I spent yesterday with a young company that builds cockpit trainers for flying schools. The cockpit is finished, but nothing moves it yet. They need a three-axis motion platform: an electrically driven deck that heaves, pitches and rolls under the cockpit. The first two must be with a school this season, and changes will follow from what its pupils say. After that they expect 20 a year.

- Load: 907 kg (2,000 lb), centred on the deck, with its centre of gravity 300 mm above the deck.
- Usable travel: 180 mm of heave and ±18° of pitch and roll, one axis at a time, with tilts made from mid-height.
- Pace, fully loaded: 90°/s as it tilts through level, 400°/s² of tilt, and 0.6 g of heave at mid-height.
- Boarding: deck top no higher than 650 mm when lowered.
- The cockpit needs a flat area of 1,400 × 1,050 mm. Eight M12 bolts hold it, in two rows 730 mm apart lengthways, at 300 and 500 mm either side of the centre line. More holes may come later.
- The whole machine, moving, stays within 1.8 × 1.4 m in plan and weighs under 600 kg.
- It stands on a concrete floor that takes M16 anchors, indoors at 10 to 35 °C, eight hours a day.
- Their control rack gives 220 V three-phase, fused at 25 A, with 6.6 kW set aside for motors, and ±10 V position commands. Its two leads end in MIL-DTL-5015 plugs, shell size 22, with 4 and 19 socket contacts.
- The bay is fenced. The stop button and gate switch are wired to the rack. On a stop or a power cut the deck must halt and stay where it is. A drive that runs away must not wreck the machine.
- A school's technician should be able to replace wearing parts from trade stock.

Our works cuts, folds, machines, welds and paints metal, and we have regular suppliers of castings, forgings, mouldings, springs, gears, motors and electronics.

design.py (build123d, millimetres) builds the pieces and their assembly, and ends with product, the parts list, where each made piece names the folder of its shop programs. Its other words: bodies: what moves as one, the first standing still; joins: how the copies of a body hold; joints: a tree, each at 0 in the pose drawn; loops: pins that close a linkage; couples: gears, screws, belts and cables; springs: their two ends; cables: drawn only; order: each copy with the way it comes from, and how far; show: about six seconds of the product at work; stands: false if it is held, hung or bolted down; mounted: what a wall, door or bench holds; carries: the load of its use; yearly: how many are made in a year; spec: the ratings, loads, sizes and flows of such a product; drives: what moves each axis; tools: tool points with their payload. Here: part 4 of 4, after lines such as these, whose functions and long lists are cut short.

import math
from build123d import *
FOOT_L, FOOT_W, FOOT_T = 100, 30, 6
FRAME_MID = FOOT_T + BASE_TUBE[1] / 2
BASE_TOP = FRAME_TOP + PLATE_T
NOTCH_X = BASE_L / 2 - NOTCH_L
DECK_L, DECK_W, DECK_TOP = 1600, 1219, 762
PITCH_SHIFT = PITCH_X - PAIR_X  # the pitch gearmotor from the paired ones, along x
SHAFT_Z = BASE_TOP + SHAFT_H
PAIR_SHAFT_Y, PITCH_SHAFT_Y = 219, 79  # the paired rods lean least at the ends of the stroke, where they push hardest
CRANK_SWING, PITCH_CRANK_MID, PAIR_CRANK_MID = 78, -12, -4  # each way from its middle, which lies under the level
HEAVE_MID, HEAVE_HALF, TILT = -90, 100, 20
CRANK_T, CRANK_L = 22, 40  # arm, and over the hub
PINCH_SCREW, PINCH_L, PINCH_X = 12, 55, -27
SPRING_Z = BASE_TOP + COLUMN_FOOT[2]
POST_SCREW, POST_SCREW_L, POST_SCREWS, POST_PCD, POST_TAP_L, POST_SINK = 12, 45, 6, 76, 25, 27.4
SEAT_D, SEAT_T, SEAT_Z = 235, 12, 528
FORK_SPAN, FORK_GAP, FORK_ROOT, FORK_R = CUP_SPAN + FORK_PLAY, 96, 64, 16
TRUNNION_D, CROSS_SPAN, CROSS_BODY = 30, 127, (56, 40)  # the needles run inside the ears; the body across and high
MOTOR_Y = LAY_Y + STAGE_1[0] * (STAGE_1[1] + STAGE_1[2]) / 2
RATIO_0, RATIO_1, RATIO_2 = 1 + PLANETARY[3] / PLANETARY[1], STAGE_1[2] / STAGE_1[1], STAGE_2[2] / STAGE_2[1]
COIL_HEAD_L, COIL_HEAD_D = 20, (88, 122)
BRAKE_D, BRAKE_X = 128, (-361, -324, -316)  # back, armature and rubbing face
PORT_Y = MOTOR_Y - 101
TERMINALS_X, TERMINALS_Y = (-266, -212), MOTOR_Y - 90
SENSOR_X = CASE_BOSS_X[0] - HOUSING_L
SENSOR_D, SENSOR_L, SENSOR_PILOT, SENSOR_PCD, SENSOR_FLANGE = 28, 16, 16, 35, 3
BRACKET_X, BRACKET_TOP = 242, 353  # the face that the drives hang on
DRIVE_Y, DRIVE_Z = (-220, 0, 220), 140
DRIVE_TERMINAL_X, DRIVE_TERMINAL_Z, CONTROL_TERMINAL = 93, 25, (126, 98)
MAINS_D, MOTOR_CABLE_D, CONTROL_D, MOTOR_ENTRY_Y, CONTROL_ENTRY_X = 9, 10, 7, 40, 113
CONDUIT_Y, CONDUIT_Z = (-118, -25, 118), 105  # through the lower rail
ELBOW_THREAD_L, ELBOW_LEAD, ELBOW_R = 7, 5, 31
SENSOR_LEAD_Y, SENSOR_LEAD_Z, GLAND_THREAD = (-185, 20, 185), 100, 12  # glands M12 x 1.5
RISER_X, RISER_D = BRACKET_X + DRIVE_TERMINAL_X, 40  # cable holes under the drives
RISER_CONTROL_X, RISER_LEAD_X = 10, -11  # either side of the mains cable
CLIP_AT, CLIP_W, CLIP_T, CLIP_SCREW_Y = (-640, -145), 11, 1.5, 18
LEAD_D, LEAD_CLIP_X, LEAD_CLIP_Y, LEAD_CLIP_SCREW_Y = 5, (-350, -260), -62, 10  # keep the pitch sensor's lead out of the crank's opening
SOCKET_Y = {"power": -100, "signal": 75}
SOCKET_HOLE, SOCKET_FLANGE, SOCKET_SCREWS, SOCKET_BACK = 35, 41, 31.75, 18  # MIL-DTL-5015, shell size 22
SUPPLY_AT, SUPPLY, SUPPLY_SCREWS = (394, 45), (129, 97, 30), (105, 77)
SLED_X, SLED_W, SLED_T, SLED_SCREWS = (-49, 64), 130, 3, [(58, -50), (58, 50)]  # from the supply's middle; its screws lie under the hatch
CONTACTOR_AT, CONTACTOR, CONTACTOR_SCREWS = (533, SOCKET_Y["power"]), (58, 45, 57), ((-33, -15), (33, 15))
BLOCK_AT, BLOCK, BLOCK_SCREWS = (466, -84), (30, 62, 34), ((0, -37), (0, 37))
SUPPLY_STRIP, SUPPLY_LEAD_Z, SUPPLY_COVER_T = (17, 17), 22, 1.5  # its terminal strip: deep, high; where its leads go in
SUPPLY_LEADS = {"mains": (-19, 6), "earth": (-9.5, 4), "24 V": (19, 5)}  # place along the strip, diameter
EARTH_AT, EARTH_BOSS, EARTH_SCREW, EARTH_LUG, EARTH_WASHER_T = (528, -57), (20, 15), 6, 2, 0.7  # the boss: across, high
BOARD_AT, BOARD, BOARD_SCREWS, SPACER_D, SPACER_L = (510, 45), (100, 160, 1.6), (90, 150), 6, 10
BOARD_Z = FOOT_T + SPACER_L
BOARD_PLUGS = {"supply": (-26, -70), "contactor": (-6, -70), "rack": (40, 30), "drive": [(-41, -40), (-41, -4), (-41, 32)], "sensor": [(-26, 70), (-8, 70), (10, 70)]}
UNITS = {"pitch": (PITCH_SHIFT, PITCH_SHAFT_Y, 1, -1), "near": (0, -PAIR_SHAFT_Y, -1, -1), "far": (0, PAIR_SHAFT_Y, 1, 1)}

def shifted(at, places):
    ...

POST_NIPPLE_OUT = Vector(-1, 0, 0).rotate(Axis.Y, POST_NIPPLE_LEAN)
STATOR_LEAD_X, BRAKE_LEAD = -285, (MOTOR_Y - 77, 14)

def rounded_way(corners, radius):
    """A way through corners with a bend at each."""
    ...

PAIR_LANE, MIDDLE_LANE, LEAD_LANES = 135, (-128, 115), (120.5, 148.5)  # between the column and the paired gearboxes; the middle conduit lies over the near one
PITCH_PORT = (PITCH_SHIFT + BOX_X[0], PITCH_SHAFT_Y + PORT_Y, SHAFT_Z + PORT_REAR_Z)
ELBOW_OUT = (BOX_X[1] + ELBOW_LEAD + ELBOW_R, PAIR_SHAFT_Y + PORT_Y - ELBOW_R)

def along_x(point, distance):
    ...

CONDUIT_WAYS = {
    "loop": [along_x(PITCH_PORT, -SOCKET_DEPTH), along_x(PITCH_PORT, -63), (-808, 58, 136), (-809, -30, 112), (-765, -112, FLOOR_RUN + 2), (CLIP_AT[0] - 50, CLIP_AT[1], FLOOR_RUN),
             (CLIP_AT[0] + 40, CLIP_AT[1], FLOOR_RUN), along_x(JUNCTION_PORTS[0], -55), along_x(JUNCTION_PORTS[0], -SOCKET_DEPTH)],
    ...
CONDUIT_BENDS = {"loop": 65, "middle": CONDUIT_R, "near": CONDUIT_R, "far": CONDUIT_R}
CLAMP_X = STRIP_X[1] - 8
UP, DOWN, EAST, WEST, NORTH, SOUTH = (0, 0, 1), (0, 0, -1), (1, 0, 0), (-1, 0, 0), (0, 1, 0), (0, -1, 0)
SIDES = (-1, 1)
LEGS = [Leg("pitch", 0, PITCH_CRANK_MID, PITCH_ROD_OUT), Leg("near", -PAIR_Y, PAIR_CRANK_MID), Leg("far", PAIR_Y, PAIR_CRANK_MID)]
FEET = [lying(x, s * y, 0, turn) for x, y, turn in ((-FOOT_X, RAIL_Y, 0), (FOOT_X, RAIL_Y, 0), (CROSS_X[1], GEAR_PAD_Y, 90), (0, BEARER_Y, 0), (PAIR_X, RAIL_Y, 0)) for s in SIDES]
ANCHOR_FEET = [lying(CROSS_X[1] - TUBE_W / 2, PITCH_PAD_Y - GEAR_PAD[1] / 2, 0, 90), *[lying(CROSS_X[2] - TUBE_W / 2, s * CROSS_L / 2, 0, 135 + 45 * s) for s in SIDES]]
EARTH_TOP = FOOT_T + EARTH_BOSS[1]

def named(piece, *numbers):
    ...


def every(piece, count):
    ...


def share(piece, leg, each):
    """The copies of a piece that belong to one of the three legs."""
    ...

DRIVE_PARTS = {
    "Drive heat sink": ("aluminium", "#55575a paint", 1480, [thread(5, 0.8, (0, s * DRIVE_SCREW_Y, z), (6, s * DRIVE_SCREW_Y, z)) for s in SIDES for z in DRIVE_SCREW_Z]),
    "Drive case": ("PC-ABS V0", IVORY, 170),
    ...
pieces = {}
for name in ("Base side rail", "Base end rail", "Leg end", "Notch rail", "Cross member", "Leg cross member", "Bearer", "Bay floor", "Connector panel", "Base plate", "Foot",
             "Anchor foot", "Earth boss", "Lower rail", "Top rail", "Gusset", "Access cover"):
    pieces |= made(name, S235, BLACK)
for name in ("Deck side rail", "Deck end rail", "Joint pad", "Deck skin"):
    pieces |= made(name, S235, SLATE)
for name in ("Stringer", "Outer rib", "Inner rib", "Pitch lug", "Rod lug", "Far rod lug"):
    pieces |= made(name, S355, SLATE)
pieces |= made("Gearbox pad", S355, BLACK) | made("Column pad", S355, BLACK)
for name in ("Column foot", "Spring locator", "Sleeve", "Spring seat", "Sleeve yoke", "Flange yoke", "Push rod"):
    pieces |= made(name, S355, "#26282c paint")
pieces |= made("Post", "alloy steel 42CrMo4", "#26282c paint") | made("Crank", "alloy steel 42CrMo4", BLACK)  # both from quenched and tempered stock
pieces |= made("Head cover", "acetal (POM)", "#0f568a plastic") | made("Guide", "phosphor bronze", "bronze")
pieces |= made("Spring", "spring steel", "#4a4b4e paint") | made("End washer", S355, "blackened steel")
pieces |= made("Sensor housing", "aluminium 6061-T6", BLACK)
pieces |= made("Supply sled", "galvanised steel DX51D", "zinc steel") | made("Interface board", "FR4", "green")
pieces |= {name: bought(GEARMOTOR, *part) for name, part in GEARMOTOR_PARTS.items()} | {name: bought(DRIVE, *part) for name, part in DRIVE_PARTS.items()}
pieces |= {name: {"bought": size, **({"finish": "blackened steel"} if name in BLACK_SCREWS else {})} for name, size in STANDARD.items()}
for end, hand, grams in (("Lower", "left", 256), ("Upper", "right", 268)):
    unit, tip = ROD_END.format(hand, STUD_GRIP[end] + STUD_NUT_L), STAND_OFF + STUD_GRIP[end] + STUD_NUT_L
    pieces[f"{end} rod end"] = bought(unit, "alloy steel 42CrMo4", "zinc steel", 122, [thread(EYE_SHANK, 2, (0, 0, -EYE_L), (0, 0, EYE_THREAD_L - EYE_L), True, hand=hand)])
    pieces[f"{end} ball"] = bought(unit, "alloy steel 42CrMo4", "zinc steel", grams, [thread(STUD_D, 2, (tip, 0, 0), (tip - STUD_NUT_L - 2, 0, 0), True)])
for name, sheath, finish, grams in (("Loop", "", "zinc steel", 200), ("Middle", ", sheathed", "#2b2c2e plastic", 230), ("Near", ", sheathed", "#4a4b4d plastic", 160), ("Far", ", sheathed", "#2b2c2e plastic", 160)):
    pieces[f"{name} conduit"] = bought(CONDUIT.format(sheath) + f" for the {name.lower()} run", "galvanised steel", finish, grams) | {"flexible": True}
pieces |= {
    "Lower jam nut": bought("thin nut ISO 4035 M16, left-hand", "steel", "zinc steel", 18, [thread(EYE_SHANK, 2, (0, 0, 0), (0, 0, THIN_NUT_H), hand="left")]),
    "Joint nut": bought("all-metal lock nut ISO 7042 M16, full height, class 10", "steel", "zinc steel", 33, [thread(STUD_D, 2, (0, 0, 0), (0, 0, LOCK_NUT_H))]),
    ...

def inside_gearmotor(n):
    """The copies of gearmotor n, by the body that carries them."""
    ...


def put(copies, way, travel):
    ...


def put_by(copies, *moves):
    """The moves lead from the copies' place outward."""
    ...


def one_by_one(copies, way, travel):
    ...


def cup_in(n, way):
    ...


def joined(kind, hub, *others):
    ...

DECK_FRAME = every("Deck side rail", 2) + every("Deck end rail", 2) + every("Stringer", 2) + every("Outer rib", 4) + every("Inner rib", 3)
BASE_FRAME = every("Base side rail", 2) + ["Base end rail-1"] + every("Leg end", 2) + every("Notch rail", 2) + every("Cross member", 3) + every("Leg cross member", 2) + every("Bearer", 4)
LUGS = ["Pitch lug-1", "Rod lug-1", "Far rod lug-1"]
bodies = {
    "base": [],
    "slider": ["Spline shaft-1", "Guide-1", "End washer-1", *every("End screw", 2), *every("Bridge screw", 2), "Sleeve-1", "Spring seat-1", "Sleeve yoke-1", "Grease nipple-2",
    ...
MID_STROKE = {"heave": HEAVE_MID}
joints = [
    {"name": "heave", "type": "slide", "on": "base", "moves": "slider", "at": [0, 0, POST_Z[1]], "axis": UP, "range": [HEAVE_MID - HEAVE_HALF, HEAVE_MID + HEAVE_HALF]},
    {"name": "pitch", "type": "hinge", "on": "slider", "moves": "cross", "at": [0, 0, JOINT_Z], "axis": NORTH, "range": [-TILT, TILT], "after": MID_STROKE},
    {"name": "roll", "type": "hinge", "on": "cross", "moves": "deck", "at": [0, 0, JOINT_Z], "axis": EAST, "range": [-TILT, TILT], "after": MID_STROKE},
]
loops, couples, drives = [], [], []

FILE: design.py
# The motor's 12.1 N m through three stages, 92 % efficient; the peak is the drive's limit of 27 N m; the drive runs the motor to 2040 rpm, at 70 Hz, for 100 degrees a second of pitch.
# Holding the deck level asks 190 N m at most, empty or with the payload centred, which is under the half of its rating that a motor gives at rest, without its fan.
# For minutes, a payload 100 off centre asks 380. Full tilt asks 150 with the payload on the deck's top, 240 with its centre 300 higher and 350 with it 600 higher; the brake holds 890.
# Heave at 0.75 g asks 1020, of which the rotor takes 615. Tilt gathers over 1000 degrees a second squared with the deck empty; the duty asks up to 1030 of a drive and 920 of its output shaft.
# The last stage's flanks bear 1050 MPa at the rated torque, 1440 in the duty and 1570 at the peak, when its roots bear 470.
CRANK_RATED, CRANK_PEAK, CRANK_SPEED = 490, 1100, 275
for n, g in enumerate(LEGS, 1):
    parts, axis = inside_gearmotor(n), [g.points, 0, 0]
    crank, lay, carrier, rotor, rod = (f"{g.name} {link}" for link in ("crank", "lay shaft", "carrier", "rotor", "rod"))
    bodies[crank] = parts["crank"] + [f"{p}-{n}" for p in ("Crank", "Key", "Pinch screw", "Coupling", "Sensor shaft", "Lower ball", "Washer M16", "Joint nut")]
    bodies[lay], bodies[carrier], bodies[rotor] = parts["lay"], parts["carrier"], parts["rotor"]
    bodies[rod] = [f"{p}-{n}" for p in ("Push rod", "Lower rod end", "Upper rod end", "Lower jam nut", "Upper jam nut")]
    joints += [
        {"name": crank, "type": "hinge", "on": "base", "moves": crank, "at": list(g.case.position), "axis": axis, "range": [round(g.middle + s * CRANK_SWING - g.angle, 1) for s in SIDES]},
        {"name": lay, "type": "hinge", "on": "base", "moves": lay, "at": list(g.lay.position), "axis": axis},
        {"name": carrier, "type": "hinge", "on": "base", "moves": carrier, "at": list(g.motor.position), "axis": axis},
        {"name": rotor, "type": "hinge", "on": "base", "moves": rotor, "at": list(g.motor.position), "axis": axis},
        {"name": rod, "type": "ball", "on": crank, "moves": rod, "at": list(g.pin), "axis": axis},
    ]
    loops.append({"between": [rod, "deck"], "type": "ball", "at": list(g.top), "axis": list(g.bolt)})
    couples += [
        {"follows": lay, "drive": crank, "ratio": -RATIO_2, "between": [f"Lay shaft-{n}", f"Output wheel-{n}"]},
        {"follows": carrier, "drive": lay, "ratio": -RATIO_1, "between": [f"Planet carrier-{n}", f"Lay wheel-{n}"]},
        {"follows": rotor, "drive": carrier, "ratio": RATIO_0, "between": [f"Motor shaft-{n}", f"Planet carrier-{n}"], "unit": True},
    ]
    drives.append({"joint": crank, "by": [f"Stator core-{n}", f"Rotor-{n}"], "rated": CRANK_RATED, "peak": CRANK_PEAK, "speed": CRANK_SPEED, "brake": True})

# All welds are MIG; plate, floor and skin are stitched to their tubes, and the lugs' ribs are welded all round at their ends; a jig holds the lugs and the joint pad in their places
# The ends of all tubes are welded all round, and the seams on the frames' outer corners are dressed round before the coat
# The screws of gearboxes, cranks, column, spline, cups and flange are set with thread-locking compound
# Each pinch screw, of class 12.9, is drawn up to 70 kN: its hub then carries 850 N m by friction, and the key only what passes that in a stall
joins = joined("weld", "Base end rail-1", every("Base side rail", 2))
for n in (1, 2):
    joins += joined("weld", f"Base side rail-{n}", f"Leg end-{n}", every("Cross member", 3), f"Leg cross member-{n}", f"Gearbox pad-{n + 1}", "Base plate-1", named("Foot", n, n + 2, n + 8))
    joins += joined("weld", f"Notch rail-{n}", f"Leg end-{n}", f"Leg cross member-{n}", "Connector panel-1", "Base plate-1")
    joins += joined("weld", f"Bearer-{n}", named("Cross member", 2, 3), "Column pad-1", f"Gearbox pad-{n + 1}", f"Foot-{n + 6}") + joined("weld", "Cross member-2", f"Foot-{n + 4}")
    joins += joined("weld", f"Bearer-{n + 2}", named("Cross member", 1, 2), "Gearbox pad-1")
    joins += joined("weld", f"Gusset-{n}", "Base plate-1", "Lower rail-1", "Top rail-1")
    joins += joined("weld", f"Deck side rail-{n}", every("Deck end rail", 2), share("Outer rib", n, 2), LUGS[n], "Deck skin-1")
    joins += joined("weld", f"Stringer-{n}", every("Deck end rail", 2), share("Outer rib", n, 2), every("Inner rib", 3), LUGS[0], LUGS[n], "Deck skin-1")
    joins += joined("weld", f"Anchor foot-{n + 1}", f"Base side rail-{n}", "Cross member-3")
joins += joined("weld", "Base plate-1", "Base end rail-1", every("Leg end", 2), every("Cross member", 3), every("Bearer", 4), "Lower rail-1")
joins += joined("weld", "Bay floor-1", "Cross member-3", every("Leg cross member", 2), every("Notch rail", 2), "Connector panel-1", "Earth boss-1")
joins += joined("weld", "Anchor foot-1", "Bearer-3", "Cross member-2")
joins += joined("weld", "Deck skin-1", every("Deck end rail", 2)) + joined("weld", "Joint pad-1", named("Inner rib", 1, 2))
joins += joined("press", "Post-1", "Dowel-1") + joined("snap", "Post-1", "Head cover-1") + joined("weld", "Spring seat-1", "Sleeve-1", "Sleeve yoke-1")
joins += joined("press", "Sleeve yoke-1", "Spline shaft-1", named("Bearing cup", 1, 2)) + joined("press", "Flange yoke-1", named("Bearing cup", 3, 4))
joins += joined("snap", "Base plate-1", every("Riser grommet", 3))
# The nut of each fitting squeezes a ferrule onto the conduit, and can be undone
joins += joined("crimp", "Loop conduit-1", named("Conduit fitting", 4, 5)) + joined("crimp", "Middle conduit-1", named("Conduit fitting", 2, 6))
joins += joined("crimp", "Near conduit-1", "Conduit fitting-1", "Conduit elbow-1") + joined("crimp", "Far conduit-1", "Conduit fitting-3", "Conduit elbow-2")
for n in (1, 2, 3):
    joins += joined("press", f"Coupling-{n}", f"Output shaft-{n}", f"Sensor shaft-{n}") + joined("clamp", f"Output shaft-{n}", f"Crank-{n}")

order = [
    {"put": BASE_FRAME[:1]}, *one_by_one(named("Base end rail", 1) + BASE_FRAME[1:2] + BASE_FRAME[3:], UP, 90),
    put(every("Gearbox pad", 3) + ["Column pad-1", "Connector panel-1"], UP, 90), put("Base plate-1", UP, 30), put(every("Foot", len(FEET)) + ["Bay floor-1"], DOWN, 20),
    put(every("Anchor foot", len(ANCHOR_FEET)), DOWN, 30), put("Earth boss-1", UP, 90),
    put("Lower rail-1", UP, 60), put(every("Gusset", 2), UP, 60), put("Top rail-1", UP, 60),
    put(every("Riser grommet", 3), UP, 20), put(every("Lead gland", 3), EAST, 20),
    put(["Power socket-1", "Signal socket-1"], EAST, 40), put(every("Socket screw", 8), EAST, 20),
    {"group": "supply", "steps": [{"put": ["Supply sled-1"]}, put(["Power supply-1", "Terminal cover-1"], UP, 20), put(every("Supply screw", 4), DOWN, 20)]},
    put_by("@supply", (110, 0, 0), (0, 0, 100)), put(every("Sled screw", 2), UP, 90),
    put(["Contactor-1", "Distribution block-1", "Earth washer-1", *every("Board spacer", 4)], UP, 90), put(["Interface board-1", "Earth terminal-1"], UP, 90),
    put(every("Board screw", 4) + every("Switchgear screw", 4) + ["Earth screw-1"], UP, 90),
    *[put([f"{p}-{n}" for p in DRIVE_PARTS], EAST, 200) for n in (1, 2, 3)], put(every("Drive screw", 12), WEST, 20),
    put(named("Conduit fitting", 1, 2, 3), WEST, 30), put(every("Fitting nut", 3), EAST, 15),
]
for n, g in enumerate(LEGS, 1):
    along_rod = (g.top - g.pin).normalized()
    side = UNITS[g.name][2]
    inward, clear = (0, -105 * side, 0), (0, 0, 200)
    order += [
        {"group": f"{g.name} linkage", "steps": [
            {"put": [f"Push rod-{n}"]}, put(f"Lower jam nut-{n}", -along_rod, 20), put(f"Upper jam nut-{n}", along_rod, 20),
            put([f"Lower rod end-{n}", f"Lower ball-{n}"], -along_rod, 50), put([f"Upper rod end-{n}", f"Upper ball-{n}"], along_rod, 50),
            put(f"Crank-{n}", WEST, 55), put(f"Washer M16-{n}", WEST, 30), put(f"Joint nut-{n}", WEST, 30)]},
        {"group": f"{g.name} actuator", "steps": [
            {"put": [copy for copies in inside_gearmotor(n).values() for copy in copies]}, put(f"Key-{n}", g.to_key, 15), put(f"@{g.name} linkage", EAST, CRANK_L + 10)]},
        put(f"@{g.name} actuator", UP, 320),
    ]
    for k, aside in enumerate(((-30, 0, 0), (-30, 0, 0), (0, -35 * side, 0), (0, 45 * side, 0)), 4 * n - 3):  # each screw comes in beside the upper rail
        order += [put_by(f"Washer M10-{k}", (0, 0, 2), aside, clear), put_by(f"Gearbox screw-{k}", (0, 0, 36), aside, clear)]
    order += [
        {"group": f"{g.name} sensor", "steps": [
            {"put": [f"Sensor housing-{n}"]}, put([f"Angle sensor-{n}", f"Sensor shaft-{n}"], WEST, 22), put(share("Sensor screw", n, 2), WEST, 30), put(f"Coupling-{n}", EAST, 40)]},
        put_by(f"@{g.name} sensor", (-18, 0, 0), inward, clear), put_by(share("Housing screw", n, 2), (-42, 0, 0), inward, clear),
    ]
    if n == 1:
        order += [put("Conduit fitting-4", WEST, 20), put_by("Blanking plug-1", (10, 0, 0), clear)]
    else:
        order += [put_by(f"Conduit elbow-{n - 1}", (ELBOW_THREAD_L + 0.2, 0, 0), clear), put_by(f"Blanking plug-{n}", (-10, 0, 0), clear)]
held_aside = {copy: [48, 0, 0] for n, g in enumerate(LEGS, 1) for copy in bodies[f"{g.name} rod"] + [f"{p}-{n}" for p in ("Lower ball", "Upper ball", "Crank", "Washer M16", "Joint nut")]}
# The slider meets the raised spline shaft once two draw rods have pulled the spring down by 73, with 2 kN; they come out when the end screw is tight
TRUNNION_SHIFT = (CROSS_SPAN - FORK_GAP) / 2 + 1.5
order += [
    {"group": "spline", "steps": [{"put": ["Spline shaft-1"]}, put("Guide-1", DOWN, 35), put("End screw-2", DOWN, 30)]},
    {"group": "slider", "steps": [{"put": ["Sleeve yoke-1"]}, put("Spring seat-1", DOWN, 20), put("Sleeve-1", DOWN, 20), put("Grease nipple-2", SOUTH, 15),
                                  put("End washer-1", UP, 80), put(every("Bridge screw", 2), UP, 100)]},
    {"group": "column", "steps": [
        {"put": ["Post-1"]}, put("Dowel-1", DOWN, 20), put("Grease nipple-1", POST_NIPPLE_OUT, 15), put("Spring locator-1", DOWN, 100), put("Column foot-1", DOWN, 90),
        put(every("Post screw", POST_SCREWS), DOWN, 50), put("@spline", DOWN, 640), put("Head cover-1", UP, 315), put("Spring-1", UP, 560),
        put("@slider", UP, 230), put("End screw-1", UP, 100),
        put_by("Cross-1", (0, -TRUNNION_SHIFT, 0), (0, 0, 80)), *cup_in(1, SOUTH), *cup_in(2, NORTH),
        put_by("Flange yoke-1", (TRUNNION_SHIFT, 0, 0), (0, 0, 90)), *cup_in(3, WEST), *cup_in(4, EAST)]},
    put("@column", UP, 300), put(every("Washer M12", 4), UP, 20), put(every("Column bolt", 4), UP, 45),
    put("Conduit body-1", UP, 50), put(named("Conduit screw", 1, 2), UP, 20), put("Conduit fitting-5", WEST, 20), put("Conduit fitting-6", EAST, 20),
    put(["Conduit clip-1", *every("Lead clip", 2)], UP, 30), put(named("Conduit screw", 3, 4, 5), UP, 20),
    *[{"put": [f"{run} conduit-1"], "in_place": "threaded"} for run in ("Loop", "Middle", "Near", "Far")],  # bent into place by hand
    put("Access cover-1", UP, 20), put(every("Cover screw", 4), UP, 20),
    {"group": "deck", "steps": [
        {"put": DECK_FRAME[:1]}, *one_by_one(DECK_FRAME[2:4] + DECK_FRAME[1:2] + DECK_FRAME[4:], UP, 60), put(LUGS, DOWN, 60), put("Joint pad-1", UP, 30), put("Deck skin-1", UP, 20)]},
    put("@deck", UP, 150) | {"aside": held_aside}, put_by(every("Flange screw", 4), (0, 0, -100), (0, -700, 0)),
]
for n, g in enumerate(LEGS, 1):
    past_rod = [(90, 0, 0), (0, 600, 0)] if g.name == "far" else []  # the far screw comes in between rod and bracket
    order += [put(f"Washer M16-{n + 3}", g.bolt, 25), put(f"Joint nut-{n + 3}", g.bolt, 22), put_by(f"Pinch screw-{n}", g.to_pinch * (PINCH_L + 2), *past_rod)]


def cable(d, finish, *stretches):
    """A cable on the base. A stretch is its corners, bent at three diameters, or (corners, radius)."""
    edges = [e for s in stretches for e in (rounded_way(*s) if isinstance(s, tuple) else rounded_way(s, 3.1 * d))]
    spots = [(edges[0], 0)] + [(e, t) for e in edges if e.length > 0.5 for t in ((0.5, 1) if e.length > 20 else (1,))]
    return {"d": d, "finish": finish, "through": [["base", [round(v, 2) for v in e @ t], [round(v, 4) for v in e % t]] for e, t in spots]}


def down_to_plug(place, height):
    """The last two corners of a lead that drops into a plug on the board."""
    x, y = BOARD_AT[0] + place[0], BOARD_AT[1] + place[1]
    return [(x, y, height), (x, y, BOARD_Z + BOARD[2])]


def up_to_drive(x, y, height):
    return [(x, y, height), (x, y, DRIVE_Z + DRIVE_TERMINAL_Z)]


def laid(name):
    return CONDUIT_WAYS[name], CONDUIT_BENDS[name]


# Supply rails and circuits
#   Mains, 3 x 220 V 25 A, fused in the rack: power socket (46 A) - contactor (32 A) - distribution block - three drives (4 x 2.5 mm2, 10 A each, 20 A peak). Each drive's entry plate grips its cables.
#   Earth, never switched: power socket - earth pole of the distribution block. From there one wire goes to the frame's boss, one to the power supply, and a core of its cable to each drive and motor.
#   24 V 4.5 A: power supply, fed ahead of the contactor under its terminal cover - interface board (fuse 5 A). It feeds three relays, the contactor coil (0.13 A) through the rack, and three brakes (1.25 A each).
#   5 V 0.1 A: regulator on the interface board - three angle sensors (3 x 0.25 mm2, screened), whose signals the board buffers for the drives and for the rack.
#   The board drops its stop relays if a crank runs 3 degrees past its range, the pitch runs on to 23 degrees, a sensor's lead breaks, or a drive opens its ready contact.
#   Its watch relay then stays out until the rack's start button is pressed anew; a key switch at the rack lets the deck be driven back. A crank has 30 degrees to stop in, and needs 17.
#   Motors, 8.5 A, 17 A peak: each from its drive by one screened cable (4 x 1.5 mm2, a pair for the brake and one for the thermal switch) in conduit. Each motor turns its own fan.
#   Brakes: a transistor on the board for each, gated by its drive's release contact; the pair runs in the control cable to the drive's terminals, and on in the motor cable.
#   A 36 V suppressor across each coil breaks its current fast, so that the brake bites in 0.04 s.
#   Each drive reports its power to the board, which slows all three commands alike as their inputs together near 6.6 kW or 24 A.
#   The sum of power at which it does so is to be set from the inputs' power and current, measured on the first unit.
#   Commands of +-10 V, positions and the stop loop: signal socket - interface board - each drive's control cable (10 cores, one for its power signal). Stop button and gate switch open the rack's safety relay.
#   Its instant contact orders the drives' quick stop, a ramp of 0.3 s that lies within the duty; each drive closes its brake at rest. After 0.5 s two force-guided relays in series drop, and the contactor.
#   These relays feed both the brakes and the drives' safe torque off, so a stop is made by the motors or by the brakes, never by both.
#   The safety relay is reset by hand, and only if the break contacts of both relays and the contactor's mirror contact have closed; the mirror contact's pair runs with the coil's.
#   Cranks and deck have no guard: the base runs inside a fence, whose gate switch lies in the stop loop.
POWER, LEAD, EARTH = "black rubber", "grey plastic", "green plastic"
STUD_X, STUD_Y = (TERMINALS_X[0] + 5.5, TERMINALS_X[1] - 5.5), PAIR_SHAFT_Y + PORT_Y
SOCKET_REAR, POWER_Y = NOTCH_X - SOCKET_BACK, SOCKET_Y["power"]
BLOCK_FACE, BAY_LOW, BAY_HIGH, PLATE_RUN = BLOCK_AT[0] - BLOCK[0] / 2, 24, 72, BASE_TOP + CLIP_T + LEAD_D / 2
LEAD_X, LEAD_Y = SENSOR_X - SENSOR_L + 7, SENSOR_D / 2 + 3
SUPPLY_IN = {lead: (SUPPLY_AT[0] + y, SUPPLY_AT[1] - CLAMP_X, FOOT_T + SLED_T + SUPPLY_LEAD_Z) for lead, (y, _) in SUPPLY_LEADS.items()}
LINE_TAP, COIL_TAP, CONTACTOR_TOP = *shifted(CONTACTOR_AT, [(21.5, -8.6), (-21.5, 17.2)]), FOOT_T + CONTACTOR[2] - 12
BLOCK_BACK, EARTH_Z, SUPPLY_DROP_Y = BLOCK_FACE + BLOCK[0], EARTH_TOP + EARTH_WASHER_T + 3, -47
SENSOR_PLUG_Y = BOARD_AT[1] + BOARD_PLUGS["sensor"][0][1]
CONTROL_X = BRACKET_X + CONTROL_TERMINAL[0]
CONTROL_DROP = [(CONTROL_X, DRIVE_Z + CONTROL_TERMINAL[1]), (CONTROL_X, DRIVE_Z + 80), (BRACKET_X + CONTROL_ENTRY_X, DRIVE_Z + 50), (BRACKET_X + CONTROL_ENTRY_X, DRIVE_Z - 14), (RISER_X + RISER_CONTROL_X, 98), (RISER_X + RISER_CONTROL_X, 49)]
LEAD_DROP_X, LEAD_DROP_Z, MOTOR_RUN = RISER_X + RISER_LEAD_X, 56, CONDUIT_Z - 4


def into_supply(lead, height):
    """The last three corners of a lead that comes to the supply's terminal cover at a height."""
    x, _, z = SUPPLY_IN[lead]
    return [(x, SUPPLY_DROP_Y, height), (x, SUPPLY_DROP_Y, z), SUPPLY_IN[lead]]

cables = [
    cable(12, POWER, [(SOCKET_REAR, POWER_Y, FRAME_MID), (CONTACTOR_AT[0] + CONTACTOR[0] / 2 - 1, POWER_Y, FRAME_MID)]),
    cable(12, POWER, [(CONTACTOR_AT[0] - CONTACTOR[0] / 2 + 1, POWER_Y, BAY_LOW), (BLOCK_BACK, POWER_Y, BAY_LOW)]),
    cable(4, EARTH, [(SOCKET_REAR, POWER_Y + 5, 31), (574, POWER_Y + 5, 31), (574, POWER_Y + 31, 31), (BLOCK_BACK, POWER_Y + 31, 31)]),
    cable(4, EARTH, [(BLOCK_BACK, EARTH_AT[1], EARTH_Z), (EARTH_AT[0] - 21, EARTH_AT[1], EARTH_Z)]),
    cable(4, EARTH, [(BLOCK_FACE, EARTH_AT[1], 12), (425, EARTH_AT[1], 12), *into_supply("earth", 0)[1:]]),
    cable(6, POWER, [(*LINE_TAP, CONTACTOR_TOP), (*LINE_TAP, BAY_HIGH), *into_supply("mains", BAY_HIGH)]),
    cable(5, "red plastic", into_supply("24 V", BAY_HIGH)[::-1] + down_to_plug(BOARD_PLUGS["supply"], BAY_HIGH)),
    cable(4.5, "red plastic", [(*COIL_TAP, CONTACTOR_TOP), (*COIL_TAP, BAY_HIGH), *down_to_plug(BOARD_PLUGS["contactor"], BAY_HIGH)]),
    cable(8, LEAD, [(SOCKET_REAR, SOCKET_Y["signal"], 45), *down_to_plug(BOARD_PLUGS["rack"], 45)]),
    *[cable(MAINS_D, POWER, [(BLOCK_FACE, BLOCK_AT[1] + v, BAY_LOW), (RISER_X, BLOCK_AT[1] + v, BAY_LOW), *up_to_drive(RISER_X, y, BAY_LOW)]) for v, y in zip((-20, 20), DRIVE_Y)],
    cable(MAINS_D, POWER, [(BLOCK_FACE, BLOCK_AT[1], BAY_LOW), (295, BLOCK_AT[1], BAY_LOW), (295, 150, BAY_LOW), *up_to_drive(RISER_X, DRIVE_Y[2], BAY_LOW)]),
    *[cable(CONTROL_D, LEAD, [(x, y, z) for x, z in CONTROL_DROP] + [(400, BOARD_AT[1] + plug[1], 49)] + down_to_plug(plug, 49)) for y, plug in zip(DRIVE_Y, BOARD_PLUGS["drive"])],
    cable(MOTOR_CABLE_D, POWER, [(PITCH_SHIFT + STUD_X[0], *PITCH_PORT[1:]), CONDUIT_WAYS["loop"][0]], laid("loop"), [CONDUIT_WAYS["loop"][-1], CONDUIT_WAYS["middle"][0]], laid("middle"),
          [CONDUIT_WAYS["middle"][-1], along_x(CONDUIT_WAYS["middle"][-1], 55), *up_to_drive(RISER_X, DRIVE_Y[1] - MOTOR_ENTRY_Y, MOTOR_RUN)]),
    cable(LEAD_D, LEAD, [(PITCH_SHIFT + LEAD_X, PITCH_SHAFT_Y - LEAD_Y, SHAFT_Z), (PITCH_SHIFT + LEAD_X, 44, SHAFT_Z), (-556, 12, 160), (-524, -40, 120), (-478, LEAD_CLIP_Y, PLATE_RUN), (-215, LEAD_CLIP_Y, PLATE_RUN),
                    (-160, LEAD_LANES[0], PLATE_RUN), (154, LEAD_LANES[0], PLATE_RUN), (166, SENSOR_LEAD_Y[1], SENSOR_LEAD_Z), (280, SENSOR_LEAD_Y[1], SENSOR_LEAD_Z), (LEAD_DROP_X, 0, SENSOR_LEAD_Z),
                    (LEAD_DROP_X, 0, LEAD_DROP_Z), (420, SENSOR_PLUG_Y, 63), *down_to_plug(BOARD_PLUGS["sensor"][1], 63)]),
]
for s, run, plug, height, by in ((-1, "near", BOARD_PLUGS["sensor"][0], 57, -90), (1, "far", BOARD_PLUGS["sensor"][2], 69, 140)):
    way, lead_y, riser_y = CONDUIT_WAYS[run], SENSOR_LEAD_Y[1 + s], DRIVE_Y[1 + s]
    cables += [
        cable(MOTOR_CABLE_D, POWER, ([(STUD_X[1], s * STUD_Y, SHAFT_Z), (ELBOW_OUT[0], s * STUD_Y, SHAFT_Z), along_x(way[0], 0)], ELBOW_R - 0.01), laid(run),
              [way[-1], along_x(way[-1], 65), *up_to_drive(RISER_X, riser_y - s * MOTOR_ENTRY_Y, MOTOR_RUN)]),
        cable(LEAD_D, LEAD, [(LEAD_X, s * (PAIR_SHAFT_Y - LEAD_Y), SHAFT_Z), (LEAD_X, s * 186, SHAFT_Z), (LEAD_X + 4, s * 174, 115), (LEAD_X + 10, s * LEAD_LANES[1], PLATE_RUN), (172, s * LEAD_LANES[1], PLATE_RUN),
                        (200, lead_y, SENSOR_LEAD_Z), (280, lead_y, SENSOR_LEAD_Z), (LEAD_DROP_X, riser_y, SENSOR_LEAD_Z), (LEAD_DROP_X, riser_y, LEAD_DROP_Z), (372, by, height), (440, SENSOR_PLUG_Y, height),
                        *down_to_plug(plug, height)]),
    ]
for g in LEGS:  # inside each motor: terminal board to winding, and to brake
    for d, corners in ((4, [(TERMINALS_X[0], MOTOR_Y - 84, 0), (STATOR_LEAD_X, MOTOR_Y - 84, 0), (STATOR_LEAD_X, MOTOR_Y - COIL_HEAD_D[1] / 2, 0)]),
                       (3, [(TERMINALS_X[0], *BRAKE_LEAD), (-344, *BRAKE_LEAD), (-344, MOTOR_Y - BRAKE_D / 2 + 1, 11.4)])):
        cables.append(cable(d, "red plastic", [(g.case * Pos(p)).position for p in corners]))

PAYLOAD_KG = 907
product = {
    "name": "Three-axis motion base",
    "yearly": 20,
    "pieces": pieces,
    "bodies": bodies,
    "joins": joins,
    "joints": joints,
    "loops": loops,
    "couples": couples,
    "drives": drives,
    "tools": [{"on": "Deck skin-1", "at": [0, 0, DECK_TOP], "payload_kg": PAYLOAD_KG}],
    "springs": [{"copy": "Spring-1", "from": ["base", [0, 0, SPRING_Z]], "to": ["slider", [0, 0, SEAT_Z]]}],
    "cables": cables,
    "stands": False,
    "mounted": every("Anchor foot", len(ANCHOR_FEET)),
    "order": order,
    "carries": [{"on": ["Deck skin-1"], "newtons": round(PAYLOAD_KG * 9.81)}],
    "show": [
        {"move": MID_STROKE, "seconds": 0.9},
        {"move": {"pitch": TILT}, "seconds": 0.6},
        {"move": {"pitch": -TILT}, "seconds": 0.9},
        {"move": {"pitch": 0, "roll": TILT}, "seconds": 0.7},
        {"move": {"roll": -TILT}, "seconds": 0.9},
        {"move": {"roll": 0, "heave": HEAVE_MID - HEAVE_HALF}, "seconds": 1},
        {"move": {"heave": 0}, "seconds": 1.9},
    ],
    "spec": {"size": [DECK_L, DECK_W, DECK_TOP], "grams": 525000, "volts": 220, "watts": 6600},
}
